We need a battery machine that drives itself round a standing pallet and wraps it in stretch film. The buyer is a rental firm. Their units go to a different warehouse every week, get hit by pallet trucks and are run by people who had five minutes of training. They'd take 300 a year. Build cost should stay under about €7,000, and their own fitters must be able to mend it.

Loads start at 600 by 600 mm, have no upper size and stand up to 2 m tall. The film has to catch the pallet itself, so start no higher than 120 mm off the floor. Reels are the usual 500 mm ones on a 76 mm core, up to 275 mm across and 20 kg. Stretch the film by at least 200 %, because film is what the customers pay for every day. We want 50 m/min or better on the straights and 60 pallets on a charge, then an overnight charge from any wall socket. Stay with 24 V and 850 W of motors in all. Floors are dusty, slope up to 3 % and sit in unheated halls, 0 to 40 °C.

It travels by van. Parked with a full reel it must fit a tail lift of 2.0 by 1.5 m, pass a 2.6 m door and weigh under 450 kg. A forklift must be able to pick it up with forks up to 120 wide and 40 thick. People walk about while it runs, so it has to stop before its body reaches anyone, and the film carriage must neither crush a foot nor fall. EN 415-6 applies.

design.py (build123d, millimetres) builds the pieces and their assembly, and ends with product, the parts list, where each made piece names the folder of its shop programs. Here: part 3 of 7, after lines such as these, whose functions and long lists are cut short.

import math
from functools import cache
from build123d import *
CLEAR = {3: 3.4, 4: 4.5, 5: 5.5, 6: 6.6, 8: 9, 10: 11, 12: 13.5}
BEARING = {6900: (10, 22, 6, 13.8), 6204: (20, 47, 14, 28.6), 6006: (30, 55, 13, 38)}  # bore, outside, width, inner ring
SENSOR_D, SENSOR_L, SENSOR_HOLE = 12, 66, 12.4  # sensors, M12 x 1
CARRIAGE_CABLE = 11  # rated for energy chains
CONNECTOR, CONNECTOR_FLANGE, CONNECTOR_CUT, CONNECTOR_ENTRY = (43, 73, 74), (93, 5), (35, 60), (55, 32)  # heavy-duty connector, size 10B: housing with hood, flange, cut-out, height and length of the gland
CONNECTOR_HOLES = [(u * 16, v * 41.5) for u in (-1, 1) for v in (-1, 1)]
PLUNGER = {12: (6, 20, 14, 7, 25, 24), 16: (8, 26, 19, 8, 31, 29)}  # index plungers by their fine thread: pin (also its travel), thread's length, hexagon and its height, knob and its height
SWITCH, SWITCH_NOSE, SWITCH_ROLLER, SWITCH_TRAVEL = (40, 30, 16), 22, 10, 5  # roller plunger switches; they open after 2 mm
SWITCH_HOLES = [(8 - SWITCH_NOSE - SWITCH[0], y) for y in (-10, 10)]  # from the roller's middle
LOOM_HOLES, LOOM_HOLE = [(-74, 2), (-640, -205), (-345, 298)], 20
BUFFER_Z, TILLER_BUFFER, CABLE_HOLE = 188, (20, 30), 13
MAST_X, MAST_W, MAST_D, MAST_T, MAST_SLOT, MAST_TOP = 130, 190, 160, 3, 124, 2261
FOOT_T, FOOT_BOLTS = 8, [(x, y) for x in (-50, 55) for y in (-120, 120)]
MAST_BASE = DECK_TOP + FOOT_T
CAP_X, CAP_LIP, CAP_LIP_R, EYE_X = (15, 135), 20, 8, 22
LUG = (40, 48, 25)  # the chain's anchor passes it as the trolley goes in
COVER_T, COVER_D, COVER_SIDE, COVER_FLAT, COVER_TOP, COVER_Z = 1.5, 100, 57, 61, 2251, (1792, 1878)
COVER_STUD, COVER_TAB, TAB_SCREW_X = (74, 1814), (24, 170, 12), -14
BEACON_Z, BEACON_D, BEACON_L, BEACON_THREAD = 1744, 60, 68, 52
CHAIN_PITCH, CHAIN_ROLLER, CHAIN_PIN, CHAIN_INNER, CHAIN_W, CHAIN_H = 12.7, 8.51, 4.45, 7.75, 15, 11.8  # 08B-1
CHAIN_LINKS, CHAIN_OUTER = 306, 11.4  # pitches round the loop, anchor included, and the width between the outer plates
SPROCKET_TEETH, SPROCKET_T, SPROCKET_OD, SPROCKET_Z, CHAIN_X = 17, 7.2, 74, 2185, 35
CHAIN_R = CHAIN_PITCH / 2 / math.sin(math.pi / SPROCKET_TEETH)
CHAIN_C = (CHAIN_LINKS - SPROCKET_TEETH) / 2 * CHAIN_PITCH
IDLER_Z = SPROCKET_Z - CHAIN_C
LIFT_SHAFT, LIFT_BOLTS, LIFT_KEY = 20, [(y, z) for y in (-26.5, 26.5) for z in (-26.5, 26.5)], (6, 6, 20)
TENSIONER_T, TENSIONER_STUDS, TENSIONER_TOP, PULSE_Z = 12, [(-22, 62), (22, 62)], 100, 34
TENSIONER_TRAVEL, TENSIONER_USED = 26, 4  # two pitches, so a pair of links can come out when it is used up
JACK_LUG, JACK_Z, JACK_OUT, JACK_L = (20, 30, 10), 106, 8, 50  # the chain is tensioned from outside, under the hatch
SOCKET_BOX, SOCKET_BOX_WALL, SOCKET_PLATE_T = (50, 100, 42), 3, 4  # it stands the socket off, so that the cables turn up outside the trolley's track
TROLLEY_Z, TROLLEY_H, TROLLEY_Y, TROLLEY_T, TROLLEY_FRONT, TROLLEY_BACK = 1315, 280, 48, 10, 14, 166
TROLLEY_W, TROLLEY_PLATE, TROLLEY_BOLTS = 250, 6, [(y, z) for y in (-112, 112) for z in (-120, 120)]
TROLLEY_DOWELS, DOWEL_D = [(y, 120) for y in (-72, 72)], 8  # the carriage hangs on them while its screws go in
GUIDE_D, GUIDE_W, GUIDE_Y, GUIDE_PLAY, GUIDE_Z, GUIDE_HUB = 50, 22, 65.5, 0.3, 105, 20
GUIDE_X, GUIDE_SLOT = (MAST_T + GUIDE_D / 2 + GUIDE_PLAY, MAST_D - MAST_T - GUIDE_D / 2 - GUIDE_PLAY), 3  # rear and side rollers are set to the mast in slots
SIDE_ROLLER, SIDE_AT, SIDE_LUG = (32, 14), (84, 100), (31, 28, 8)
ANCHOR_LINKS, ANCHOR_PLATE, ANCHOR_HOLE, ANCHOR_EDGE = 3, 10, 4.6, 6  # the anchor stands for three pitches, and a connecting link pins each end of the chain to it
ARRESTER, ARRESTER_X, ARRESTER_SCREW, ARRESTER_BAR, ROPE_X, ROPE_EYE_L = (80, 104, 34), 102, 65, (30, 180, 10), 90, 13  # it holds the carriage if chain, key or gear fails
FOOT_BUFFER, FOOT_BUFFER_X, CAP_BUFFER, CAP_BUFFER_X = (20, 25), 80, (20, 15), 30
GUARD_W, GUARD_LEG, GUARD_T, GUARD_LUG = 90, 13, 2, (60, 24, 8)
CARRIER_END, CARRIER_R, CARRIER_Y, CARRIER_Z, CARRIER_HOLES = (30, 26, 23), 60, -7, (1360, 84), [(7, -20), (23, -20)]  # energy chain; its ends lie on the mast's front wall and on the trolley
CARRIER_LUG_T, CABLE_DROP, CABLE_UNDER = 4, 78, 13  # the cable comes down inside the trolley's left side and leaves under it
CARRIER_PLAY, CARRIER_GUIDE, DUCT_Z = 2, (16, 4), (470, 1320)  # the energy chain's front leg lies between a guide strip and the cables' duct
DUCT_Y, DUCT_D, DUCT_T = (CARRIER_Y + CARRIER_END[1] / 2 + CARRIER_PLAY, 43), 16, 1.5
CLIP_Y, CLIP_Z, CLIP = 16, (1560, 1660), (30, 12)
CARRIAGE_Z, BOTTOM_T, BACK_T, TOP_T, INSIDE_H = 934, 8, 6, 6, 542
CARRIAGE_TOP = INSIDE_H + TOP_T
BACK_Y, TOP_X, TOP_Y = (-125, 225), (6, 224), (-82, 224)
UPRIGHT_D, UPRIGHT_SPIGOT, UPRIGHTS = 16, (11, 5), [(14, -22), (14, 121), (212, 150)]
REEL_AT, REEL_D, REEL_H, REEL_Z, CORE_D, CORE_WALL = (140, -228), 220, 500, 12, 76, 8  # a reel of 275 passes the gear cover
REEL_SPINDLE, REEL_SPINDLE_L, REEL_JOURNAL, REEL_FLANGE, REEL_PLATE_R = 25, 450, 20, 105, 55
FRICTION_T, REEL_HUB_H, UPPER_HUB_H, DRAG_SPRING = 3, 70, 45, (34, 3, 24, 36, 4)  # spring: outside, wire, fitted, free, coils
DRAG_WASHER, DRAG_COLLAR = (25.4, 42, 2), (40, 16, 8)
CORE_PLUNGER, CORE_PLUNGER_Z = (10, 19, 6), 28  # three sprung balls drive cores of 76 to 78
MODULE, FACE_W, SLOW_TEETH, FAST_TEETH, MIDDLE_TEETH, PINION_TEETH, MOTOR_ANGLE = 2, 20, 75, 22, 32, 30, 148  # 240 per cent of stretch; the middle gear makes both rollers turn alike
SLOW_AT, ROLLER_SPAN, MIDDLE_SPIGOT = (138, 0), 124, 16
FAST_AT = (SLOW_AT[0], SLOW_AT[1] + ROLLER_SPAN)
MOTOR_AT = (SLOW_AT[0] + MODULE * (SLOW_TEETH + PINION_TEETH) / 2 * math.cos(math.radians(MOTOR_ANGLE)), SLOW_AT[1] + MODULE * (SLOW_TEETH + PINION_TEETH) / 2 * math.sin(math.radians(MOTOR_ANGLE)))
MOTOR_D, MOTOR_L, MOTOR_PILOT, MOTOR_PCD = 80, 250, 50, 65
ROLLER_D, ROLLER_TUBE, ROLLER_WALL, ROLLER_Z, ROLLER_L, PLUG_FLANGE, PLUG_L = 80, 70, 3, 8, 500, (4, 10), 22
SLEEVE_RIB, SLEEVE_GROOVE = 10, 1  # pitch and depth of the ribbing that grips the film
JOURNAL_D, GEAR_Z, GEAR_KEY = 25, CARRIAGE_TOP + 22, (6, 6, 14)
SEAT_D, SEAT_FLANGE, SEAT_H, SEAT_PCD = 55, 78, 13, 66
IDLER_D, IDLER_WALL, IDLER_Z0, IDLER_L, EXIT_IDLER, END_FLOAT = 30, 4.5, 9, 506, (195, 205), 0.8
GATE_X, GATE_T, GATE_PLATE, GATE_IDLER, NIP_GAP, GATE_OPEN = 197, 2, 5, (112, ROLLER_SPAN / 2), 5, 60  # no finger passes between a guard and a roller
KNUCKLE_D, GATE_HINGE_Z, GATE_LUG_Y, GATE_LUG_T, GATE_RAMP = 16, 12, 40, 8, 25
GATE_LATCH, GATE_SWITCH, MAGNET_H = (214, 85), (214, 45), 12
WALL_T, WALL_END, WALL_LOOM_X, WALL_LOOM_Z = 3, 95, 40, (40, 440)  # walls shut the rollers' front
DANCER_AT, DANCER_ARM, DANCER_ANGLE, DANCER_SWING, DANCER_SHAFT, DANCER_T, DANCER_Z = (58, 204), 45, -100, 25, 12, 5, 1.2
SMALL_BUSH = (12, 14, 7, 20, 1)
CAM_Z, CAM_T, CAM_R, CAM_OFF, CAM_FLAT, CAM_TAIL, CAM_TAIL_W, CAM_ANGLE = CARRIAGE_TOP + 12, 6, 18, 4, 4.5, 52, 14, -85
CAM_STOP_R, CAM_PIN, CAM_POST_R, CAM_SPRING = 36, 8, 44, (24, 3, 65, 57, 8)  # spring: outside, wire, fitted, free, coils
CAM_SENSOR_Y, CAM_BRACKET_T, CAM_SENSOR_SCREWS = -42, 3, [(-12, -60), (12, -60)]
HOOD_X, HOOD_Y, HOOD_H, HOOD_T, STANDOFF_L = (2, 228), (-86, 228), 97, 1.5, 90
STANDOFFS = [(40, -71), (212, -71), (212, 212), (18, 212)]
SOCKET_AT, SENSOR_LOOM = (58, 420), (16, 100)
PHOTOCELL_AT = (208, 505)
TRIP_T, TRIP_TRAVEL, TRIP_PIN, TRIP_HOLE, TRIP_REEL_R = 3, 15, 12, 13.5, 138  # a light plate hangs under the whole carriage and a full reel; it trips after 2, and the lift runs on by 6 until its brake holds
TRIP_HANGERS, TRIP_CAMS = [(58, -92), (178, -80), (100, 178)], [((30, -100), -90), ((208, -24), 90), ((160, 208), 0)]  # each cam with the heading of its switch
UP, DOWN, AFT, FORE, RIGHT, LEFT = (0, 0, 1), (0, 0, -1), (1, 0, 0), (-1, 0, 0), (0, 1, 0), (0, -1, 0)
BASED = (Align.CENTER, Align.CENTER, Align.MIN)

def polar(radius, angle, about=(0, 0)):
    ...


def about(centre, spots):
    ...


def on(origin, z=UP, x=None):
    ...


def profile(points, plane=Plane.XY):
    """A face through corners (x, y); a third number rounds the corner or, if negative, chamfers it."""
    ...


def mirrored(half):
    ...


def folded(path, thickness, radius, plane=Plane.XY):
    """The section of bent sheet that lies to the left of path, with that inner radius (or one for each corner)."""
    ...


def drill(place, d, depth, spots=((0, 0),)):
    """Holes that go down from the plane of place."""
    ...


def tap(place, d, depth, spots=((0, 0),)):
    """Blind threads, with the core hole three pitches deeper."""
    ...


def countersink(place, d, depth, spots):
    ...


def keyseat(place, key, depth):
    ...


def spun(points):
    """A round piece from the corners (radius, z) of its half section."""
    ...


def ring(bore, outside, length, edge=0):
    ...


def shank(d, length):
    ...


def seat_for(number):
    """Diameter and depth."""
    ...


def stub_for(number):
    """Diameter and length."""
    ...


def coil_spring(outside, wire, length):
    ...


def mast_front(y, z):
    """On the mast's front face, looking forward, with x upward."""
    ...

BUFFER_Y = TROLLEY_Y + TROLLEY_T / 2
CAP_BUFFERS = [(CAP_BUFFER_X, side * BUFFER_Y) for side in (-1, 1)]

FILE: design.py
def make_mast_foot():
    (front, side), (rear, _) = FOOT_BOLTS[1], FOOT_BOLTS[2]
    with BuildPart() as foot:
        extrude(profile(mirrored([(front - 20, side + 22, 10), (rear + 22, side + 22, 10), (rear + 22, MAST_W / 2 + 4, 5), (MAST_D + 1, MAST_W / 2 + 4, 3)])), FOOT_T)
        drill(Pos(0, 0, FOOT_T), CLEAR[12], FOOT_T, FOOT_BOLTS)
        drill(Pos(0, 0, FOOT_T), 6, FOOT_T, [(FOOT_BUFFER_X, BUFFER_Y)])
    return foot.part


EYE_ON_LUG = EYE_X - MAST_T - LUG[0] / 2


def make_eye_lug():
    """It is backed by the cover's tab, on the other side of the wall."""
    with BuildPart() as lug:
        Box(*LUG)
        drill(Pos(0, 0, LUG[2] / 2), 12, LUG[2], [(EYE_ON_LUG, 0)])
    return lug.part


GUARD_SCREW_Z = (MAST_BASE + GUARD_LUG[1] / 2, MAST_TOP - GUARD_LUG[1] / 2)


def make_chain_guard():
    """It shuts the mast's slot, but for a way for each side of the trolley."""
    half, legs = GUARD_W / 2, MAST_D - GUARD_LEG
    with BuildPart() as guard:
        extrude(folded([(legs, -half), (MAST_D, -half), (MAST_D, half), (legs, half)], GUARD_T, GUARD_T, Plane.XY.offset(MAST_BASE + 2)), MAST_TOP - MAST_BASE - 4)
        for z in GUARD_SCREW_Z:
            drill(on((MAST_D, 0, z), AFT), CLEAR[6], GUARD_T)
    return guard.part


def make_guard_lug():
    wide, high, thick = GUARD_LUG
    with BuildPart() as lug:
        with BuildSketch():
            Rectangle(wide, high)
        extrude(amount=thick)
        Hole(3)
    return lug.part


def make_jack_lug():
    """x points forward from the mast."""
    long, wide, thick = JACK_LUG
    with BuildPart() as lug:
        extrude(profile(mirrored([(0, wide / 2), (long, wide / 2, 8)])), thick)
        drill(Pos(JACK_OUT, 0, thick), 8, thick)
    return lug.part


@cache
def make_carrier_end():
    """End bracket of the energy chain, which leaves toward +x."""
    long, wide, high = CARRIER_END
    with BuildPart() as end:
        with Locations((long / 2, 0, high / 2)):
            Box(long, wide, high)
            Box(long, wide - 8, high - 8, mode=Mode.SUBTRACT)
        extrude(profile([(0, 0), (0, CARRIER_HOLES[0][1] - 7, 3), (long, CARRIER_HOLES[0][1] - 7, 3), (long, 0)]), 3)
        drill(Pos(0, 0, 3), CLEAR[5], 3, CARRIER_HOLES)
    return end.part


def make_cable_duct():
    """Its legs stand on the mast's front wall."""
    (left, right), roof = DUCT_Y, MAST_T + DUCT_D
    with BuildPart() as duct:
        extrude(folded([(MAST_T, left), (roof, left), (roof, right), (MAST_T, right)], DUCT_T, DUCT_T, Plane.XY.offset(DUCT_Z[0])), DUCT_Z[1] - DUCT_Z[0])
    return duct.part


def make_carrier_guide():
    """x points into the mast, y is the height above the floor."""
    (high, thick), (low, top) = CARRIER_GUIDE, DUCT_Z
    with BuildPart() as guide:
        extrude(profile([(0, low), (high, low, -10), (high, top, -10), (0, top)]), thick)
    return guide.part


def make_socket_box():
    wide, high, deep = SOCKET_BOX
    with BuildPart() as box:
        with BuildSketch():
            RectangleRounded(wide, high, 2 * SOCKET_BOX_WALL)
            RectangleRounded(wide - 2 * SOCKET_BOX_WALL, high - 2 * SOCKET_BOX_WALL, SOCKET_BOX_WALL, mode=Mode.SUBTRACT)
        extrude(amount=deep)
    return box.part


def make_socket_plate():
    with BuildPart() as plate:
        with BuildSketch():
            RectangleRounded(*SOCKET_BOX[:2], 2 * SOCKET_BOX_WALL)
            RectangleRounded(*CONNECTOR_CUT, 4, mode=Mode.SUBTRACT)
        extrude(amount=-SOCKET_PLATE_T)
        drill(Pos(), 4, SOCKET_PLATE_T, CONNECTOR_HOLES)
    return plate.part


def make_carrier_lug():
    """In the frame of the energy chain's moving end."""
    long, wide, _ = CARRIER_END
    with BuildPart() as lug:
        extrude(profile([(0, -TROLLEY_Y - CARRIER_Y), (long, -TROLLEY_Y - CARRIER_Y), (long, wide / 2, 4), (0, wide / 2, 4)]), -CARRIER_LUG_T)
        drill(Pos(), 5, CARRIER_LUG_T, CARRIER_HOLES)
    return lug.part


@cache
def make_cable_clip():
    wide, gap = CLIP
    with BuildPart() as clip:
        Box(wide + 4, 20, gap + 3, align=BASED)
        with Locations((0, 0, 1)):
            Box(wide, 20, gap, align=BASED, mode=Mode.SUBTRACT)
    return clip.part


ROPE_Y = TROLLEY_Y - ARRESTER[2] / 2


def make_arrester_bar():
    """It lies under the cap, and takes the rope's pull to the mast's sides."""
    wide, long, thick = ARRESTER_BAR
    with BuildPart() as bar:
        extrude(profile(mirrored([(-wide / 2, long / 2), (wide / 2, long / 2)])), -thick)
        drill(Pos(), 8, thick, [(0, ROPE_Y)])
    return bar.part


def make_fall_arrester():
    wide, high, deep = ARRESTER
    with BuildPart() as arrester:
        with BuildSketch():
            RectangleRounded(wide, high, 24)
        extrude(amount=deep)
        with BuildSketch():
            SlotCenterToCenter(2 * ARRESTER_SCREW, 22, rotation=90)
        extrude(amount=4)
        drill(Pos(0, 0, 4), CLEAR[8], 4, [(0, -ARRESTER_SCREW), (0, ARRESTER_SCREW)])
    return arrester.part


def make_mast_cap():
    """Its lips lie on the mast's sides."""
    half = MAST_W / 2 + MAST_T
    with BuildPart() as cap:
        extrude(profile(mirrored([(0, half - 2 * MAST_T - 3, 2), (MAST_D, half - 2 * MAST_T - 3, 2)])), MAST_T)
        extrude(folded([(half, MAST_T - CAP_LIP), (half, MAST_T), (-half, MAST_T), (-half, MAST_T - CAP_LIP)], MAST_T, MAST_T, Plane.YZ.offset(CAP_X[0])), CAP_X[1] - CAP_X[0])
        fillet(cap.edges().filter_by(Axis.Y).group_by(Axis.Z)[0], CAP_LIP_R)
        drill(Pos(0, 0, MAST_T), CLEAR[12], MAST_T, [(EYE_X, 0)])
        drill(Pos(0, 0, MAST_T), CLEAR[6], MAST_T, CAP_BUFFERS)
        drill(Pos(0, 0, MAST_T), CLEAR[10], MAST_T, [(ROPE_X, ROPE_Y)])  # room for the tip of the arrester's eye
    return cap.part


def make_cover_tab():
    with BuildPart() as tab:
        extrude(profile(mirrored([(0, COVER_TAB[1] / 2), (-COVER_TAB[0], COVER_TAB[1] / 2, 4)])), COVER_TAB[2])
        drill(Pos(TAB_SCREW_X, 0, COVER_TAB[2]), 5, COVER_TAB[2], [(0, -COVER_STUD[0]), (0, COVER_STUD[0])])
    return tab.part


@cache
def make_clinch_stud(d, length):
    return spun([(0, 0), (d / 2, 0), (d / 2, length, -0.6), (0, length)])


COVER_PLAN = [(0, MAST_W / 2), (-COVER_SIDE, MAST_W / 2), (-COVER_D, COVER_FLAT)]
COVER_SLOPE = (COVER_Z[1] - COVER_Z[0]) / COVER_D
COVER_BEND = 2


def make_lift_cover():
    """Each facet's lower edge follows the sloping floor; across a bend it runs level."""
    levels = (0, (COVER_SIDE + COVER_BEND) * COVER_SLOPE, COVER_D * COVER_SLOPE)
    with BuildPart() as cover:
        extrude(folded(mirrored(COVER_PLAN), COVER_T, COVER_BEND, Plane.XY.offset(COVER_Z[0])), COVER_TOP - COVER_T - COVER_Z[0])
        with Locations((-COVER_D, 0, COVER_Z[0])):
            Box(20, 2 * (COVER_FLAT - COVER_T), levels[-1], align=BASED, mode=Mode.SUBTRACT)
        for side in (-1, 1):
            for k, ((x0, y0), (x1, y1)) in enumerate(zip(COVER_PLAN, COVER_PLAN[1:])):
                run = Vector(x1 - x0, side * (y1 - y0), 0)
                facet = Plane((x0, side * y0, COVER_Z[0]), x_dir=run, z_dir=run.cross(Vector(UP)))
                low, high, end = levels[k], levels[k + 1], run.length
                extrude(profile([(-2, -1), (end + 4, -1), (end + 4, high), (end - COVER_BEND, high), (k * COVER_BEND, low), (-2, low)], facet), 6, both=True, mode=Mode.SUBTRACT)
    return cover.part


def make_lift_cover_top():
    with BuildPart() as top:
        extrude(profile(mirrored([COVER_PLAN[0], *((*corner, COVER_BEND + COVER_T) for corner in COVER_PLAN[1:])])), COVER_T)
        drill(Pos(0, 0, COVER_T), CLEAR[5], COVER_T, [(TAB_SCREW_X, side * COVER_STUD[0]) for side in (-1, 1)])
    return top.part


def make_lift_cover_floor():
    """Its rear edge is folded up against the mast; z counts from the cover's lowest corner."""
    angle = 180 - math.degrees(math.atan(COVER_SLOPE))
    below = COVER_T * math.hypot(1, COVER_SLOPE)
    slope = Plane((0, 0, 0), x_dir=(*polar(1, angle)[:1], 0, polar(1, angle)[1]), z_dir=(polar(1, angle - 90)[0], 0, polar(1, angle - 90)[1]))
    long = math.hypot(1, COVER_SLOPE)
    with BuildPart() as floor:
        extrude(folded([(-20, 20 * COVER_SLOPE - below), (0, -below), (0, COVER_STUD[1] - COVER_Z[0] + 10)], COVER_T, COVER_BEND, Plane.XZ), MAST_W / 2 - COVER_T - 1, both=True)
        extrude(profile(mirrored([(10, MAST_W / 2), *((-x * long, y, 3) for x, y in COVER_PLAN[1:])]), slope), -COVER_T)
        for side in (-1, 1):
            drill(mast_front(side * COVER_STUD[0], COVER_STUD[1] - COVER_Z[0]) * Pos(0, 0, COVER_T), CLEAR[5], COVER_T)
        with BuildSketch(slope):  # a socket reaches the nuts through these
            with Locations(*[((COVER_STUD[1] - COVER_Z[0] + below / 2) / COVER_SLOPE * long, side * COVER_STUD[0]) for side in (-1, 1)]):
                SlotOverall(25, 14)
        extrude(amount=-COVER_T, mode=Mode.SUBTRACT)
    return floor.part


def make_beacon_base():
    return spun([(0, -MAST_T - 6), (11, -MAST_T - 6), (11, 0), (BEACON_D / 2, 0), (BEACON_D / 2, 20, 1), (BEACON_THREAD / 2, 20), (BEACON_THREAD / 2, 12), (0, 12)])


def make_beacon_lens():
    return spun([(0, 13), (BEACON_THREAD / 2, 13), (BEACON_THREAD / 2, 20), (BEACON_D / 2 - 1, 20), (BEACON_D / 2 - 1, 32, 1), (BEACON_D / 2 - 3, 32), (BEACON_D / 2 - 3, BEACON_L, BEACON_D / 2 - 4), (0, BEACON_L)])


# ---- Lift; the drive's parts are drawn about the sprocket's axis, with z into the mast and x upward
WORM_BOX, WORM_OFFSET, LIFT_MOTOR, LIFT_BRAKE, LIFT_PLUG = (104, 110, 78), 35, (76, 215), (62, 32), 16


def make_lift_gearmotor():
    with BuildPart() as motor:
        with Locations((-10, -15, -WORM_BOX[2] / 2)):
            Box(*WORM_BOX)
        fillet(motor.edges().filter_by(Axis.Z), 8)
        with Locations(on((-60, -WORM_OFFSET, -WORM_BOX[2] / 2 - 3), FORE)):
            Cylinder(LIFT_MOTOR[0] / 2 - 10, 20, align=BASED)
            with Locations((0, 0, 14)):
                Cylinder(LIFT_MOTOR[0] / 2, LIFT_MOTOR[1] - 14, align=BASED)
            with Locations((0, 0, LIFT_MOTOR[1])):
                Cylinder(LIFT_BRAKE[0] / 2, LIFT_BRAKE[1], align=BASED)  # spring brake
        with Locations((-60 - LIFT_MOTOR[1] + 20, LIFT_MOTOR[0] / 2 - WORM_OFFSET + 7, -WORM_BOX[2] / 2 - 3)):
            Box(2 * LIFT_PLUG, 18, 26)  # keyed plug
        Cylinder(17.9, MAST_T, align=BASED)  # pilot
        drill(Pos(0, 0, MAST_T), 25.06, 60)
        drill(Pos(0, 0, -29.9), 50, 20.2)
        drill(Pos(), 8, 16, LIFT_BOLTS)
    return motor.part


LIFT_KEY_AT, SPROCKET_END = CHAIN_X + 10.5, CHAIN_X - SPROCKET_T / 2 + 28

def make_lift_shaft():
    shoulder = CHAIN_X - SPROCKET_T / 2
    with BuildPart() as shaft:
        revolve(profile([(0, -55), (12.5, -55), (12.5, -50), (24, -50), (24, -30), (12.5, -30), (12.5, shoulder), (LIFT_SHAFT / 2, shoulder), (LIFT_SHAFT / 2, shoulder + 27.5, -0.5), (0, shoulder + 27.5)], Plane.XZ), Axis.Z)
        keyseat(on((LIFT_SHAFT / 2, 0, LIFT_KEY_AT), AFT, UP), LIFT_KEY, 3.5)
        drill(Pos(0, 0, shoulder + 27.5), 6, 18)
    return shaft.part


def sprocket_teeth(first):
    """A gap lies at the angle first."""
    with BuildSketch(Plane.XY.offset(-SPROCKET_T / 2)) as teeth:
        Circle(SPROCKET_OD / 2)
        with PolarLocations(CHAIN_R, SPROCKET_TEETH, first):
            add(profile([(-CHAIN_ROLLER / 2 - 0.05, -3.2, 3.6), (6, -7.5), (6, 7.5), (-CHAIN_ROLLER / 2 - 0.05, 3.2, 3.6)]), mode=Mode.SUBTRACT)
    return teeth.sketch


def make_lift_sprocket():
    with BuildPart() as sprocket:
        extrude(sprocket_teeth(90), SPROCKET_T)
        with Locations((0, 0, -SPROCKET_T / 2)):
            Cylinder(24, 28, align=BASED)
        Hole(LIFT_SHAFT / 2)
        with Locations((LIFT_SHAFT / 2, 0, 0)):
            Box(5.6, LIFT_KEY[0], 60, mode=Mode.SUBTRACT)
    return sprocket.part


def make_idler_sprocket():
    with BuildPart() as sprocket:
        extrude(sprocket_teeth(-90), SPROCKET_T)
        Cylinder(20, 12)
        Hole(12.03)
    return sprocket.part


def make_idler_bearing():
    return spun([(6, -9), (14, -9), (14, -6.1), (12, -6.1), (12, 6.1), (14, 6.1), (14, 9), (6, 9)])


def make_idler_spacer():
    return ring(12.5, 22, CHAIN_X - 9, 0.5)


ANCHOR_Z = IDLER_Z + CHAIN_PITCH * (math.floor((TROLLEY_Z - IDLER_Z) / CHAIN_PITCH) + 0.5)
ANCHOR_PINS = [end * ANCHOR_LINKS * CHAIN_PITCH / 2 for end in (-1, 1)]


def make_lift_chain():
    run, rollers = (CHAIN_LINKS - SPROCKET_TEETH) / 2, []
    for k in range(CHAIN_LINKS):  # from the top sprocket's side down, round the idler and up again
        if k < run:
            rollers.append((-k * CHAIN_PITCH, CHAIN_R))
        elif k < run + SPROCKET_TEETH / 2:
            rollers.append(polar(CHAIN_R, 90 + (k - run) * 360 / SPROCKET_TEETH, (-CHAIN_C, 0)))
        elif k < 2 * run + SPROCKET_TEETH / 2:
            rollers.append((-CHAIN_C + (k - run - SPROCKET_TEETH / 2) * CHAIN_PITCH, -CHAIN_R))
        else:
            rollers.append(polar(CHAIN_R, 90 - (CHAIN_LINKS - k) * 360 / SPROCKET_TEETH))
    pins = [(ANCHOR_Z - SPROCKET_Z + z, -CHAIN_R) for z in ANCHOR_PINS]
    middle, span = ANCHOR_Z - SPROCKET_Z, ANCHOR_LINKS * CHAIN_PITCH
    with BuildPart() as chain:
        with BuildSketch(Plane.XY.offset(CHAIN_INNER / 2), Plane.XY.offset(-CHAIN_W / 2)):
            with Locations((-CHAIN_C / 2, 0)):
                SlotCenterToCenter(CHAIN_C, 2 * CHAIN_R + CHAIN_H)
                SlotCenterToCenter(CHAIN_C, 2 * CHAIN_R - CHAIN_H, mode=Mode.SUBTRACT)
        extrude(amount=(CHAIN_W - CHAIN_INNER) / 2)
        with Locations((middle, -CHAIN_R)):  # only the connecting links' outer plates and pins reach the anchor
            Box(span + CHAIN_PITCH + 1, CHAIN_H + 1, CHAIN_OUTER, mode=Mode.SUBTRACT)
            Box(span - CHAIN_H, CHAIN_H + 1, CHAIN_W, mode=Mode.SUBTRACT)
        with Locations(*pins):
            Cylinder(CHAIN_PIN / 2, CHAIN_OUTER)
        with Locations(*[at for at in rollers if math.dist(at, (middle, -CHAIN_R)) > span / 2 + 1]):
            Cylinder(CHAIN_ROLLER / 2, CHAIN_INNER)
    return chain.part


def make_chain_anchor():
    """x points from the chain's middle to the trolley's side."""
    half, root = ANCHOR_PINS[1] + ANCHOR_EDGE, TROLLEY_Y - CHAIN_R
    with BuildPart() as anchor:
        extrude(profile(mirrored([(-ANCHOR_EDGE - 1, half, 5), (ANCHOR_EDGE + 1, half, 2), (root, half + 6)])), ANCHOR_PLATE / 2, both=True)
        drill(Pos(0, 0, ANCHOR_PLATE / 2), ANCHOR_HOLE, ANCHOR_PLATE, [(0, y) for y in ANCHOR_PINS])
    return anchor.part


def make_tensioner():
    """x points up from the idler's axis."""
    with BuildPart() as plate:
        with BuildSketch():
            add(profile(mirrored([(-24, 24, 12), (TENSIONER_STUDS[1][1] - 16, TENSIONER_STUDS[1][0] + 16, 30), (TENSIONER_TOP, TENSIONER_STUDS[1][0] + 16, 10)])))
            with Locations(*[(z + TENSIONER_TRAVEL / 2 - TENSIONER_USED, y) for y, z in TENSIONER_STUDS]):
                SlotCenterToCenter(TENSIONER_TRAVEL, 10, mode=Mode.SUBTRACT)
        extrude(amount=TENSIONER_T)
        face = Pos(0, 0, TENSIONER_T)
        drill(face, 12, TENSIONER_T)
        drill(face, SENSOR_HOLE, TENSIONER_T, [(PULSE_Z, 0)])
    return plate.part


def make_trolley_side():
    """y is the height above the trolley's middle."""
    with BuildPart() as side:
        with BuildSketch():
            add(profile(mirrored([(TROLLEY_FRONT, TROLLEY_H / 2, 6), (TROLLEY_BACK, TROLLEY_H / 2)])))
            with Locations((MAST_D / 2 + 20, 0)):
                RectangleRounded(76, 100, 20, mode=Mode.SUBTRACT)
            with Locations((GUIDE_X[1], -GUIDE_Z), (GUIDE_X[1], GUIDE_Z)):
                SlotCenterToCenter(GUIDE_SLOT, CLEAR[10], mode=Mode.SUBTRACT)
        extrude(amount=TROLLEY_T)
        drill(Pos(0, 0, TROLLEY_T), 10, TROLLEY_T, [(GUIDE_X[0], -GUIDE_Z), (GUIDE_X[0], GUIDE_Z)])
        drill(Pos(0, 0, TROLLEY_T), 8, TROLLEY_T, [(ARRESTER_X, -ARRESTER_SCREW), (ARRESTER_X, ARRESTER_SCREW)])
    return side.part


def make_trolley_plate():
    with BuildPart() as plate:
        with BuildSketch():
            RectangleRounded(TROLLEY_W, TROLLEY_H, 8)
            RectangleRounded(2 * TROLLEY_Y - 20, TROLLEY_H - 70, 15, mode=Mode.SUBTRACT)
            with Locations((-TROLLEY_W / 2, 0), (TROLLEY_W / 2, 0)):
                RectangleRounded(80, TROLLEY_H - 90, 20, mode=Mode.SUBTRACT)
        extrude(amount=TROLLEY_PLATE)
        drill(Pos(0, 0, TROLLEY_PLATE), CLEAR[6], TROLLEY_PLATE, TROLLEY_BOLTS)
        drill(Pos(0, 0, TROLLEY_PLATE), DOWEL_D, TROLLEY_PLATE, TROLLEY_DOWELS)
    return plate.part


GUIDE_FOOT = GUIDE_Y - TROLLEY_Y - TROLLEY_T
GUIDE_END = GUIDE_FOOT + GUIDE_W
SIDE_REACH = MAST_W / 2 - MAST_T - GUIDE_PLAY - SIDE_ROLLER[0] / 2 - TROLLEY_Y - TROLLEY_T


@cache
def make_guide_roller():
    """z counts from the trolley's side; the roller runs on the mast's front wall or on one of its lips."""
    return spun([(13.03, GUIDE_FOOT), (GUIDE_D / 2, GUIDE_FOOT, 1), (GUIDE_D / 2, GUIDE_END, 1), (13.03, GUIDE_END), (13.03, GUIDE_FOOT + 10.1), (15.03, GUIDE_FOOT + 10.1), (15.03, GUIDE_FOOT + 3.9), (13.03, GUIDE_FOOT + 3.9)])


@cache
def make_guide_hub():
    return spun([(5.05, 0), (13, 0), (13, GUIDE_FOOT + 4), (15, GUIDE_FOOT + 4), (15, GUIDE_FOOT + 10), (13, GUIDE_FOOT + 10), (13, GUIDE_HUB), (5.05, GUIDE_HUB)])


def make_side_lug():
    """x points outward from the side roller's axis."""
    long, wide, thick = SIDE_LUG
    with BuildPart() as lug:
        with BuildSketch():
            add(profile(mirrored([(-SIDE_REACH, wide / 2), (long - SIDE_REACH, wide / 2, 8)])))
            SlotCenterToCenter(GUIDE_SLOT, CLEAR[8], mode=Mode.SUBTRACT)
        extrude(amount=-thick)
    return lug.part


@cache
def make_side_roller():
    d, wide = SIDE_ROLLER
    return spun([(8.03, 1), (d / 2, 1, 1), (d / 2, wide - 1, 1), (8.03, wide - 1), (8.03, wide - 3.9), (10.03, wide - 3.9), (10.03, 3.9), (8.03, 3.9)])


@cache
def make_side_hub():
    wide = SIDE_ROLLER[1]
    return spun([(4.05, 0), (8, 0), (8, 4), (10, 4), (10, wide - 4), (8, wide - 4), (8, wide), (4.05, wide)])


# ---- Carriage
BACK_BOLTS = [(y, TROLLEY_Z - CARRIAGE_Z + z) for y, z in TROLLEY_BOLTS]
BACK_LOOM = (-BUFFER_Y, TROLLEY_Z - CARRIAGE_Z - TROLLEY_H / 2 - CABLE_UNDER)
SLOW_REACH, FAST_REACH = (MODULE * (teeth + MIDDLE_TEETH) / 2 for teeth in (SLOW_TEETH, FAST_TEETH))
MIDDLE_AT = polar(SLOW_REACH, math.degrees(math.asin((SLOW_REACH ** 2 + ROLLER_SPAN ** 2 - FAST_REACH ** 2) / (2 * SLOW_REACH * ROLLER_SPAN))), SLOW_AT)
TRIP_CAM_SEAT = 7  # from a cam's axis to the middle of its switch's roller
TRIP_SWITCHES = [Pos(at) * Rot(0, 0, heading) * Pos(-TRIP_CAM_SEAT, 0, 0) for at, heading in TRIP_CAMS]
TRIP_SCREWS = [tuple((switch * Pos(at)).position)[:2] for switch in TRIP_SWITCHES for at in SWITCH_HOLES]
TRIP_PINS = TRIP_HANGERS + [at for at, _ in TRIP_CAMS]
PHOTOCELL_SCREWS = [(PHOTOCELL_AT[0] - 8, PHOTOCELL_AT[1] + z) for z in (-14, 14)]
SEAT_SCREWS = [polar(SEAT_PCD / 2, 45 + 90 * k) for k in range(4)]
MOTOR_SCREWS = [polar(MOTOR_PCD / 2, 45 + 90 * k) for k in range(4)]
CAM_ASIDE = math.degrees(math.asin((CAM_TAIL_W + CAM_PIN) / 2 / CAM_STOP_R))
CAM_STOPS = [polar(CAM_STOP_R, angle, DANCER_AT) for angle in (CAM_ANGLE - CAM_ASIDE, CAM_ANGLE + DANCER_SWING + CAM_ASIDE)]
CAM_POST = polar(CAM_POST_R, CAM_ANGLE, DANCER_AT)
CAM_PULL = CAM_ANGLE - 30
CAM_ANCHOR = polar(CAM_SPRING[2] + 8, CAM_PULL, CAM_POST)
CAM_BRACKET_SCREWS = [(DANCER_AT[0] - y, DANCER_AT[1] + x) for x, y in CAM_SENSOR_SCREWS]
DANCER_ROLLER = polar(DANCER_ARM, DANCER_ANGLE, DANCER_AT)


def bottom_outline():
    (x, y), r = REEL_AT, REEL_PLATE_R
    return profile([(0, BACK_Y[1]), (0, BACK_Y[0]), (40, BACK_Y[0], 20), (x - r, y + 20, 30), (x - r, y - r, r), (x + r, y - r, r), (x + r, y + 70, 60), (TOP_X[1] + 2, -75, 60), (TOP_X[1] + 2, BACK_Y[1], 40)])


def make_trip_plate():
    with BuildPart() as plate:
        with BuildSketch():
            add(bottom_outline())
            with Locations(REEL_AT):
                Circle(TRIP_REEL_R)
        extrude(amount=-TRIP_T)
        drill(Pos(), CLEAR[5], TRIP_T, TRIP_PINS)
    return plate.part


TRIP_Z = -BOTTOM_T - TRIP_TRAVEL


def trip_pin(head):
    """z counts from the bottom plate's top; the holes leave the plate room to tilt."""
    with BuildPart() as pin:
        revolve(profile([(0, TRIP_Z), (TRIP_PIN / 2, TRIP_Z, -0.5), *head], Plane.XZ), Axis.Z)
        tap(on((0, 0, TRIP_Z), DOWN), 5, 10)
    return pin.part


@cache
def make_trip_hanger():
    return trip_pin([(TRIP_PIN / 2, 0), (9, 0), (9, 3, -0.5), (0, 3)])


@cache
def make_trip_cam():
    """Its cone lies at the roller and drives the plunger in by 4; its shank then holds it there."""
    apex = SWITCH[2] / 2 + TRIP_CAM_SEAT - SWITCH_ROLLER / math.sqrt(2)
    return trip_pin([(TRIP_PIN / 2, apex - TRIP_PIN / 2), (1, apex - 1), (0, apex - 1)])


def make_bottom_plate():
    with BuildPart() as plate:
        extrude(bottom_outline(), -BOTTOM_T)
        drill(Pos(), TRIP_HOLE, BOTTOM_T, TRIP_PINS)
        drill(Pos(), 4, BOTTOM_T, TRIP_SCREWS)
        drill(Pos(), UPRIGHT_SPIGOT[0] + 0.2, BOTTOM_T, UPRIGHTS)
        drill(Pos(), SMALL_BUSH[1], BOTTOM_T, [DANCER_AT])
        under = on((0, 0, -BOTTOM_T), DOWN, AFT)
        countersink(under, 8, BOTTOM_T, [(x, -y) for x, y in (SLOW_AT, FAST_AT)])
        countersink(under, 5, BOTTOM_T, [(EXIT_IDLER[0], -EXIT_IDLER[1])])
        countersink(under, 10, BOTTOM_T, [(REEL_AT[0], -REEL_AT[1])])
    return plate.part


def make_back_plate():
    with BuildPart() as plate:
        with BuildSketch():
            add(profile([(BACK_Y[0], 0), (BACK_Y[1], 0), (BACK_Y[1], INSIDE_H - 2, 5), (BACK_Y[0], INSIDE_H - 2, 5)]))
            with Locations((44, 135), (44, 375), (165, 135), (165, 375)):  # the mast shuts the first two
                RectangleRounded(76, 200, 20, mode=Mode.SUBTRACT)
            with Locations((-66, 115), (-66, 375)):
                RectangleRounded(60, 160, 20, mode=Mode.SUBTRACT)
            with Locations(BACK_LOOM):  # the finished cable is laid in from the side
                Circle(LOOM_HOLE / 2, mode=Mode.SUBTRACT)
                Rectangle(-BACK_Y[0], CARRIAGE_CABLE + 1, align=(Align.MAX, Align.CENTER), mode=Mode.SUBTRACT)
        extrude(amount=BACK_T)
        face = Pos(0, 0, BACK_T)
        drill(face, 6, BACK_T, BACK_BOLTS)
        drill(face, DOWEL_D + 0.2, BACK_T, about((0, TROLLEY_Z - CARRIAGE_Z), TROLLEY_DOWELS))
        drill(face, 4, BACK_T, PHOTOCELL_SCREWS)
    return plate.part


@cache
def make_upright():
    """Its spigots locate the top plate over the bottom plate."""
    radius, long = UPRIGHT_SPIGOT[0] / 2, UPRIGHT_SPIGOT[1]
    with BuildPart() as upright:
        revolve(profile([(0, -long), (radius, -long, -0.5), (radius, 0), (UPRIGHT_D / 2, 0), (UPRIGHT_D / 2, INSIDE_H), (radius, INSIDE_H), (radius, INSIDE_H + long, -0.5), (0, INSIDE_H + long)], Plane.XZ), Axis.Z)
        tap(Pos(0, 0, INSIDE_H + long), 8, 20)
    return upright.part


WALL_Y = (UPRIGHTS[0][1] + UPRIGHT_D / 2, UPRIGHTS[1][1] - UPRIGHT_D / 2 - WALL_T)


def roller_wall(looms, socket=False):
    """Flat, with y for the height."""
    with BuildPart() as wall:
        with BuildSketch():
            add(profile([(BACK_T + 4, 0), (WALL_END, 0), (WALL_END, INSIDE_H - 2, 3), (BACK_T + 4, INSIDE_H - 2, 3)]))
            if socket:
                with Locations(SOCKET_AT):
                    RectangleRounded(*CONNECTOR_CUT, 4, mode=Mode.SUBTRACT)
        extrude(amount=-WALL_T)
        drill(Pos(), CABLE_HOLE, WALL_T, [(WALL_LOOM_X, z) for z in looms])
        if socket:
            drill(Pos(), 4, WALL_T, about(SOCKET_AT, CONNECTOR_HOLES))
    return wall.part


def make_left_wall():
    return roller_wall(WALL_LOOM_Z[:1], True)


def make_right_wall():
    return roller_wall(WALL_LOOM_Z)


def make_top_plate():
    with BuildPart() as plate:
        extrude(profile([(TOP_X[0] - 2, TOP_Y[0], 5), (TOP_X[1], TOP_Y[0], 5), (TOP_X[1], TOP_Y[1], 5), (TOP_X[0] - 2, TOP_Y[1], 5)]), TOP_T)
        face = Pos(0, 0, TOP_T)
        drill(face, SEAT_D + 0.2, TOP_T, [SLOW_AT, FAST_AT])
        drill(face, MOTOR_PILOT + 0.2, TOP_T, [MOTOR_AT])
        drill(face, CLEAR[6], TOP_T, about(MOTOR_AT, MOTOR_SCREWS))
        drill(face, UPRIGHT_SPIGOT[0] + 0.2, TOP_T, UPRIGHTS)
        drill(face, MIDDLE_SPIGOT, TOP_T, [MIDDLE_AT])
        drill(face, CLEAR[5], TOP_T, [EXIT_IDLER])
        drill(face, PLUNGER[12][0] + 0.5, TOP_T, [GATE_LATCH])
        drill(face, SENSOR_D, TOP_T, [GATE_SWITCH])
        drill(face, SMALL_BUSH[1], TOP_T, [DANCER_AT])
        drill(face, 5, TOP_T, about(SLOW_AT, SEAT_SCREWS) + about(FAST_AT, SEAT_SCREWS) + [CAM_ANCHOR])
        drill(face, 6, TOP_T, STANDOFFS)
        drill(face, CAM_PIN, TOP_T, CAM_STOPS)
        drill(face, 4, TOP_T, CAM_BRACKET_SCREWS)
        drill(face, CABLE_HOLE, TOP_T, [SENSOR_LOOM])  # for the cables of dancer sensor and gate switch
    return plate.part


def make_gear_cover():
    """Folded from one blank; z counts from the underside of its top."""
    (x0, x1), (y0, y1), corner = HOOD_X, HOOD_Y, 2 * HOOD_T + 1
    with BuildPart() as cover:
        extrude(folded([(x1, HOOD_T - HOOD_H), (x1, HOOD_T), (x0, HOOD_T), (x0, HOOD_T - HOOD_H)], HOOD_T, HOOD_T, Plane.XZ.offset(-y0 - corner)), -(y1 - y0 - 2 * corner))
        extrude(folded([(y1, HOOD_T - HOOD_H), (y1, HOOD_T), (y0, HOOD_T), (y0, HOOD_T - HOOD_H)], HOOD_T, HOOD_T, Plane.YZ.offset(x0 + corner)), x1 - x0 - 2 * corner)
        for y in (y0 + HOOD_T / 2, y1 - HOOD_T / 2):  # the end walls lap the corners
            with Locations(((x0 + x1) / 2, y, HOOD_T - HOOD_H)):
                Box(x1 - x0, HOOD_T, HOOD_H - corner, align=BASED)
        for x in (x0 + HOOD_T / 2, x1 - HOOD_T / 2):
            with Locations((x, (y0 + y1) / 2, HOOD_T - HOOD_H)):
                Box(HOOD_T, y1 - y0 - 2 * HOOD_T - 1, HOOD_H - corner, align=BASED)
        drill(Pos(0, 0, HOOD_T), CLEAR[6], HOOD_T, STANDOFFS)
    return cover.part


# Stretch rollers; z counts from the bottom plate
ROLLER_BORE = ROLLER_TUBE - 2 * ROLLER_WALL
TUBE_Z = ROLLER_Z + PLUG_FLANGE[0] - 1
ROLLER_TOP = TUBE_Z + ROLLER_L + 2
LOWER_BEARING_Z, UPPER_BEARING_Z = ROLLER_Z - 1, INSIDE_H + 1


def make_roller_tube():
    return ring(ROLLER_BORE, ROLLER_TUBE, ROLLER_L + 2)


@cache
def make_roller_sleeve():
    bore, radius, long = ROLLER_TUBE / 2 + 0.05, ROLLER_D / 2, ROLLER_L + 2
    grooves = [corner for z in range(SLEEVE_RIB, ROLLER_L, SLEEVE_RIB) for corner in ((radius, z), (radius - SLEEVE_GROOVE, z + SLEEVE_GROOVE), (radius, z + 2 * SLEEVE_GROOVE))]
    return spun([(bore, 0), (radius, 0), *grooves, (radius, long), (bore, long)])


def make_lower_plug():
    seat, width = seat_for(6204)
    spigot, flange = ROLLER_BORE / 2 - 0.05, PLUG_FLANGE[0]
    return spun([(seat / 2, 0, -0.5), (ROLLER_D / 2 - 1, 0, -0.5), (ROLLER_D / 2 - 1, flange), (spigot, flange), (spigot, flange + PLUG_L, -1), (20, flange + PLUG_L), (20, width), (seat / 2, width)])


def make_upper_plug():
    spigot, flange = ROLLER_BORE / 2 - 0.05, PLUG_FLANGE[1]
    return spun([(JOURNAL_D / 2, -PLUG_L, -0.5), (spigot, -PLUG_L, -1), (spigot, 0), (ROLLER_D / 2 - 1, 0), (ROLLER_D / 2 - 1, flange, -1), (JOURNAL_D / 2, flange, -0.5)])


GEAR_KEY_AT, JOURNAL_TOP = GEAR_Z + FACE_W / 2, GEAR_Z + FACE_W - 0.5


def make_roller_journal():
    seat_top = UPPER_BEARING_Z + BEARING[6204][2]
    plug, seat, gear_seat = (JOURNAL_D + 0.07) / 2, (BEARING[6204][0] + 0.01) / 2, (BEARING[6204][0] - 0.04) / 2  # plug and bearing are pressed on, the gear slides
    with BuildPart() as journal:
        revolve(profile([(0, ROLLER_TOP - PLUG_L), (plug, ROLLER_TOP - PLUG_L, -1), (plug, ROLLER_TOP + PLUG_FLANGE[1]), (14, ROLLER_TOP + PLUG_FLANGE[1]), (14, UPPER_BEARING_Z, -0.5),
                         (seat, UPPER_BEARING_Z), (seat, seat_top), (gear_seat, seat_top + 1), (gear_seat, JOURNAL_TOP, -0.8), (0, JOURNAL_TOP)], Plane.XZ), Axis.Z)
        keyseat(on((BEARING[6204][0] / 2, 0, GEAR_KEY_AT), AFT, UP), GEAR_KEY, 3.5)
        tap(Pos(0, 0, JOURNAL_TOP), 6, 13)
    return journal.part


def make_roller_stub():
    """The roller hangs in its upper bearing; the lower one floats on this stub."""
    seat, width = stub_for(6204)
    top, shoulder = LOWER_BEARING_Z + width, LOWER_BEARING_Z - END_FLOAT
    return spun([(4, 0), (14, 0, -0.5), (14, shoulder), (seat / 2, shoulder), (seat / 2, top, -0.8), (4, top)])


def make_bearing_seat():
    """z counts from the top plate's upper face."""
    seat, width = seat_for(6204)
    foot = UPPER_BEARING_Z - CARRIAGE_TOP
    with BuildPart() as housing:
        revolve(profile([(seat / 2, foot, -0.5), (SEAT_D / 2, foot, -0.5), (SEAT_D / 2, 0), (SEAT_FLANGE / 2, 0), (SEAT_FLANGE / 2, SEAT_H, -1), (20, SEAT_H), (20, foot + width), (seat / 2, foot + width)], Plane.XZ), Axis.Z)
        drill(Pos(0, 0, SEAT_H), CLEAR[5], SEAT_H, SEAT_SCREWS)
    return housing.part


def make_gear_spacer():
    seat, _, width, _ = BEARING[6204]
    return ring(seat + 0.5, 28, GEAR_Z - UPPER_BEARING_Z - width, 0.5)


BACKLASH, MIDDLE_LIP = 0.15, 41


def gear(teeth, web=0, keyed=True):
    """Involute spur gear with a tooth and the keyway along +x; if it isn't keyed, it lies with a lip on a ball bearing."""
    pitch = MODULE * teeth / 2
    base, tip, root = pitch * math.cos(math.radians(20)), pitch + MODULE, pitch - 1.25 * MODULE
    involute = lambda r: math.tan(math.acos(min(base / r, 1))) - math.acos(min(base / r, 1))
    half = lambda r: math.degrees((math.pi * MODULE / 2 - BACKLASH) / (2 * pitch) + involute(pitch) - involute(r))
    low = max(base, root + 0.7)
    foot = half(low) + math.degrees(0.4 / root)
    with BuildPart() as wheel:
        with BuildSketch():
            with BuildLine():
                for k in range(teeth):
                    spot = lambda r, side: polar(r, 360 * k / teeth + side * half(r))
                    for side in (-1, 1):
                        ThreePointArc(spot(low, side), spot((low + tip) / 2, side), spot(tip, side))
                        Line(spot(low, side), polar(root, 360 * k / teeth + side * foot))
                    Line(spot(tip, -1), spot(tip, 1))
                    Line(polar(root, 360 * k / teeth + foot), polar(root, 360 * (k + 1) / teeth - foot))
            make_face()
        extrude(amount=FACE_W)
        if keyed:
            Hole(BEARING[6204][0] / 2)
            with Locations((BEARING[6204][0] / 2, 0, 0)):
                Box(5.6, GEAR_KEY[0], FACE_W, align=BASED, mode=Mode.SUBTRACT)
        else:
            Hole(MIDDLE_LIP / 2)
            drill(on((0, 0, 0), DOWN), *seat_for(6204))
        if web:
            drill(Pos(0, 0, FACE_W), web, FACE_W, [polar(0.58 * pitch, 30 + 60 * k) for k in range(6)])
    return wheel.part


def make_slow_gear():
    return gear(SLOW_TEETH, 24)


def make_fast_gear():
    return gear(FAST_TEETH)


def make_middle_gear():
    return gear(MIDDLE_TEETH, keyed=False)


def make_middle_stub():
    seat, width = stub_for(6204)
    foot, top, spigot = INSIDE_H + 1, GEAR_Z + width - 0.5, MIDDLE_SPIGOT / 2 - 0.02
    with BuildPart() as stub:
        revolve(profile([(0, foot), (spigot, foot, -0.5), (spigot, CARRIAGE_TOP), (13, CARRIAGE_TOP), (13, GEAR_Z), (seat / 2, GEAR_Z), (seat / 2, top, -0.8), (0, top)], Plane.XZ), Axis.Z)
        tap(on((0, 0, foot), DOWN), 6, 11)
        tap(Pos(0, 0, top), 6, 11)
    return stub.part


def make_motor_pinion():
    return gear(PINION_TEETH)


def make_stretch_gearmotor():
    """Its face lies on z = 0, under the top plate."""
    with BuildPart() as motor:
        revolve(profile([(0, -MOTOR_L), (MOTOR_D / 2 - 2, -MOTOR_L, 4), (MOTOR_D / 2 - 2, -85), (MOTOR_D / 2, -85), (MOTOR_D / 2, 0), (MOTOR_PILOT / 2, 0), (MOTOR_PILOT / 2, 4), (12.53, 4), (12.53, -19.9), (20, -19.9), (20, -30.1), (0, -30.1)], Plane.XZ), Axis.Z)
        drill(Pos(), 6, 14, MOTOR_SCREWS)
    return motor.part


def make_stretch_shaft():
    shoulder, top = GEAR_Z - INSIDE_H, JOURNAL_TOP - INSIDE_H
    with BuildPart() as shaft:
        revolve(profile([(0, -30), (19, -30), (19, -20), (12.5, -20), (12.5, shoulder), (10, shoulder), (10, top, -0.8), (0, top)], Plane.XZ), Axis.Z)
        keyseat(on((10, 0, GEAR_KEY_AT - INSIDE_H), AFT, UP), GEAR_KEY, 3.5)
        drill(Pos(0, 0, top), 6, 14)
    return shaft.part


# Idlers and dancer
IDLER_TOP = IDLER_Z0 + IDLER_L
GATE_TOP = INSIDE_H - END_FLOAT - PLUNGER[12][1]
STUB_COLLARS = {"short": IDLER_Z0 - DANCER_Z - DANCER_T, "lower": IDLER_Z0, "upper": INSIDE_H - IDLER_TOP - END_FLOAT, "gate": (GATE_TOP - GATE_PLATE - IDLER_L - END_FLOAT) / 2}
UPPER_ARM_Z = IDLER_TOP + END_FLOAT + STUB_COLLARS["short"]


def make_idler_tube():
    seat, width = seat_for(6900)
    bore = IDLER_D / 2 - IDLER_WALL
    return spun([(seat / 2, 0), (IDLER_D / 2, 0, -0.5), (IDLER_D / 2, IDLER_L, -0.5), (seat / 2, IDLER_L), (seat / 2, IDLER_L - width), (bore, IDLER_L - width), (bore, width), (seat / 2, width)])


def idler_stub(collar):
    seat, width = stub_for(6900)
    top = collar + width + 2
    with BuildPart() as stub:
        revolve(profile([(0, 0), (6.5, 0, -0.3), (6.5, collar), (seat / 2, collar), (seat / 2, top, -0.5), (0, top)], Plane.XZ), Axis.Z)
        if top < 20:
            Hole(2.5)
        else:
            tap(on((0, 0, 0), DOWN), 5, 12)
    return stub.part


def make_dancer_stub():
    return idler_stub(STUB_COLLARS["short"])


def make_lower_stub():
    return idler_stub(STUB_COLLARS["lower"])


def make_upper_stub():
    return idler_stub(STUB_COLLARS["upper"])


def make_gate_stub():
    return idler_stub(STUB_COLLARS["gate"])


# The gate tips rearward about its foot
GATE_HINGE = (GATE_X + KNUCKLE_D / 2, ROLLER_SPAN / 2, GATE_HINGE_Z)


def make_gate():
    edge = SLOW_AT[0] + ROLLER_D / 2 + NIP_GAP
    with BuildPart() as gate:
        extrude(folded([(edge, SLOW_AT[1]), (GATE_X, SLOW_AT[1]), (GATE_X, FAST_AT[1]), (edge, FAST_AT[1])], GATE_T, GATE_T, Plane.XY.offset(GATE_PLATE)), GATE_TOP - GATE_PLATE)
    return gate.part


def gate_plate(head):
    with BuildPart() as plate:
        with BuildSketch():
            add(profile([SLOW_AT, (GATE_X, SLOW_AT[1], 2 * GATE_T), (GATE_X, FAST_AT[1], 2 * GATE_T), FAST_AT]))
            SlotCenterPoint((SLOW_AT[0], GATE_IDLER[1]), GATE_IDLER, IDLER_D)
            with Locations(SLOW_AT, FAST_AT):
                Circle(ROLLER_D / 2 + NIP_GAP, mode=Mode.SUBTRACT)
            if head:
                add(profile([(GATE_X, GATE_SWITCH[1] - 12), (GATE_SWITCH[0] + 12, GATE_SWITCH[1] - 12, 10), (GATE_LATCH[0] + 12, GATE_LATCH[1] + 12, 10), (GATE_X, GATE_LATCH[1] + 12)]))
        extrude(amount=GATE_PLATE)
        if head:
            countersink(Pos(0, 0, GATE_PLATE), 5, GATE_PLATE, [GATE_IDLER])
            drill(Pos(0, 0, GATE_PLATE), 12, GATE_PLATE, [GATE_LATCH])
            drill(Pos(0, 0, GATE_PLATE), 5, GATE_PLATE, [GATE_SWITCH])
        else:
            countersink(Pos(GATE_IDLER) * Rot(180, 0, 0), 5, GATE_PLATE, [(0, 0)])
    return plate.part


def make_gate_foot():
    return gate_plate(False)


def make_gate_head():
    return gate_plate(True)


def make_gate_knuckle():
    return ring(8.3, KNUCKLE_D, 2 * GATE_LUG_Y - 1, 0.5)


@cache
def make_gate_lug():
    """About the hinge, with y for the height; the open gate lies on its ramp."""
    radius = KNUCKLE_D / 2
    front, touch = 0.5 - radius, polar(radius, 180 - GATE_OPEN)
    corner, horn = polar((front - touch[0]) / math.sin(math.radians(GATE_OPEN)), 90 - GATE_OPEN, touch), polar(GATE_RAMP, 90 - GATE_OPEN, touch)
    with BuildPart() as lug:
        extrude(profile([(front, -GATE_HINGE_Z), (horn[0], -GATE_HINGE_Z), (*horn, 2), (*corner, radius)]), GATE_LUG_T)
        drill(Pos(0, 0, GATE_LUG_T), 8.3, GATE_LUG_T)
    return lug.part


DANCER_TOP = CAM_Z + CAM_T - 0.3


def make_dancer_shaft():
    radius = DANCER_SHAFT / 2 - 0.02
    with BuildPart() as shaft:
        revolve(profile([(0, -5), (radius, -5, -0.5), (radius, DANCER_TOP, -0.3), (0, DANCER_TOP)], Plane.XZ), Axis.Z)
        with Locations((CAM_FLAT + 3, 0, CAM_Z)):
            Box(6, DANCER_SHAFT, CAM_T, align=BASED, mode=Mode.SUBTRACT)  # flat for the cam
        tap(Pos(0, 0, DANCER_TOP), 5, 11)
    return shaft.part


def make_dancer_arm():
    with BuildPart() as arm:
        with BuildSketch():
            SlotCenterPoint((DANCER_ARM / 2, 0), (0, 0), 24)
        extrude(amount=DANCER_T)
        Hole(DANCER_SHAFT / 2 + 0.1)
        countersink(Pos(0, 0, DANCER_T), 5, DANCER_T, [(DANCER_ARM, 0)])
    return arm.part


def make_dancer_spacer():
    return ring(DANCER_SHAFT + 0.5, 18, INSIDE_H - SMALL_BUSH[4] - UPPER_ARM_Z - DANCER_T - END_FLOAT, 0.3)


def make_dancer_spring():
    return coil_spring(*CAM_SPRING[:3])


def make_dancer_cam():
    """An eccentric for the sensor, with a tail for the stops and the spring."""
    with BuildPart() as cam:
        with BuildSketch():
            with Locations((CAM_OFF, 0)):
                Circle(CAM_R)
            SlotCenterPoint((CAM_TAIL / 2 - CAM_TAIL_W / 4, 0), (0, 0), CAM_TAIL_W)
            with BuildSketch(mode=Mode.SUBTRACT):
                Circle(DANCER_SHAFT / 2 + 0.08)
                with Locations((CAM_FLAT + 5.1, 0)):
                    Rectangle(10, 20, mode=Mode.SUBTRACT)
        extrude(amount=CAM_T)
        drill(Pos(0, 0, CAM_T), 5, CAM_T, [(CAM_POST_R, 0)])
    return cam.part


CAM_SPRING_Z = CAM_Z + CAM_T + 13


@cache
def make_anchor_post(high):
    return spun([*shank(5, 6), (4, 0), (4, high - 1.7), (2.5, high - 1.7), (2.5, high + 1.7), (4, high + 1.7), (4, high + 4, -0.5), (0, high + 4)])


def make_sensor_bracket():
    """Drawn about the dancer's shaft, on the top plate."""
    rise = CAM_Z + CAM_T / 2 - CARRIAGE_TOP
    with BuildPart() as bracket:
        extrude(folded([(CAM_SENSOR_SCREWS[0][1] - 8, 0), (CAM_SENSOR_Y, 0), (CAM_SENSOR_Y, rise + 14)], CAM_BRACKET_T, CAM_BRACKET_T, Plane.YZ), 20, both=True)
        drill(on((0, CAM_SENSOR_Y, rise), RIGHT), SENSOR_HOLE, CAM_BRACKET_T)
        drill(Pos(0, 0, CAM_BRACKET_T), CLEAR[4], CAM_BRACKET_T, CAM_SENSOR_SCREWS)
    return bracket.part


# Reel
UPPER_HUB_Z = REEL_SPINDLE_L - UPPER_HUB_H - 0.5
DRAG_Z = FRICTION_T + REEL_HUB_H
DRAG_TOP = DRAG_Z + DRAG_WASHER[2] + DRAG_SPRING[2]


def make_reel_spindle():
    with BuildPart() as spindle:
        revolve(profile([(0, 0), (REEL_SPINDLE / 2, 0, -0.5), (REEL_SPINDLE / 2, UPPER_HUB_Z), (REEL_JOURNAL / 2, UPPER_HUB_Z), (REEL_JOURNAL / 2, REEL_SPINDLE_L, -1), (0, REEL_SPINDLE_L)], Plane.XZ), Axis.Z)
        tap(on((0, 0, 0), DOWN), 10, 20)
        tap(Pos(0, 0, REEL_SPINDLE_L), 8, 17)
    return spindle.part


CORE_HUB = CORE_D / 2 - 0.25
CORE_PLUNGERS = [Rot(0, 0, 120 * k) * on((CORE_HUB, 0, CORE_PLUNGER_Z), AFT) for k in range(3)]

def make_lower_hub():
    """The core stands on its flange."""
    bore, seat = REEL_SPINDLE / 2 + 0.15, REEL_Z - FRICTION_T
    with BuildPart() as hub:
        revolve(profile([(bore, 0, -0.5), (REEL_FLANGE / 2 - 8, 0), (REEL_FLANGE / 2 - 8, 2), (REEL_FLANGE / 2, 2), (REEL_FLANGE / 2, seat, -0.5), (CORE_HUB, seat), (CORE_HUB, REEL_HUB_H - 20),
                         (CORE_HUB - 10, REEL_HUB_H), (bore, REEL_HUB_H, -0.5)], Plane.XZ), Axis.Z)
        for place in CORE_PLUNGERS:
            drill(place, CORE_PLUNGER[0], CORE_HUB - 5)
    return hub.part


@cache
def make_core_plunger():
    d, long, ball = CORE_PLUNGER
    with BuildPart() as plunger:
        revolve(profile([(0, -long - 0.5), (d / 2, -long - 0.5, -0.8), (d / 2, -0.5, -0.8), (0, -0.5)], Plane.XZ), Axis.Z)
        drill(Pos(), ball + 0.1, ball)
    return plunger.part


@cache
def make_core_ball():
    radius = CORE_PLUNGER[2] / 2
    with BuildPart() as ball:
        with Locations((0, 0, CORE_D / 2 - CORE_HUB - radius)):
            Sphere(radius)
    return ball.part


def make_upper_hub():
    bore = REEL_JOURNAL / 2 + 0.15
    return spun([(bore, 0, -0.5), (CORE_HUB, 0, -1), (CORE_HUB, UPPER_HUB_H - 22), (CORE_HUB - 16, UPPER_HUB_H), (bore, UPPER_HUB_H, -0.5)])


def make_friction_disc():
    return ring(REEL_SPINDLE + 0.5, REEL_FLANGE - 20, FRICTION_T)


def make_drag_spring():
    return coil_spring(*DRAG_SPRING[:3])


def make_film_core():
    return ring(CORE_D, CORE_D + 2 * CORE_WALL, REEL_H)


def make_film():
    return ring(CORE_D + 2 * CORE_WALL, REEL_D, REEL_H, 1)
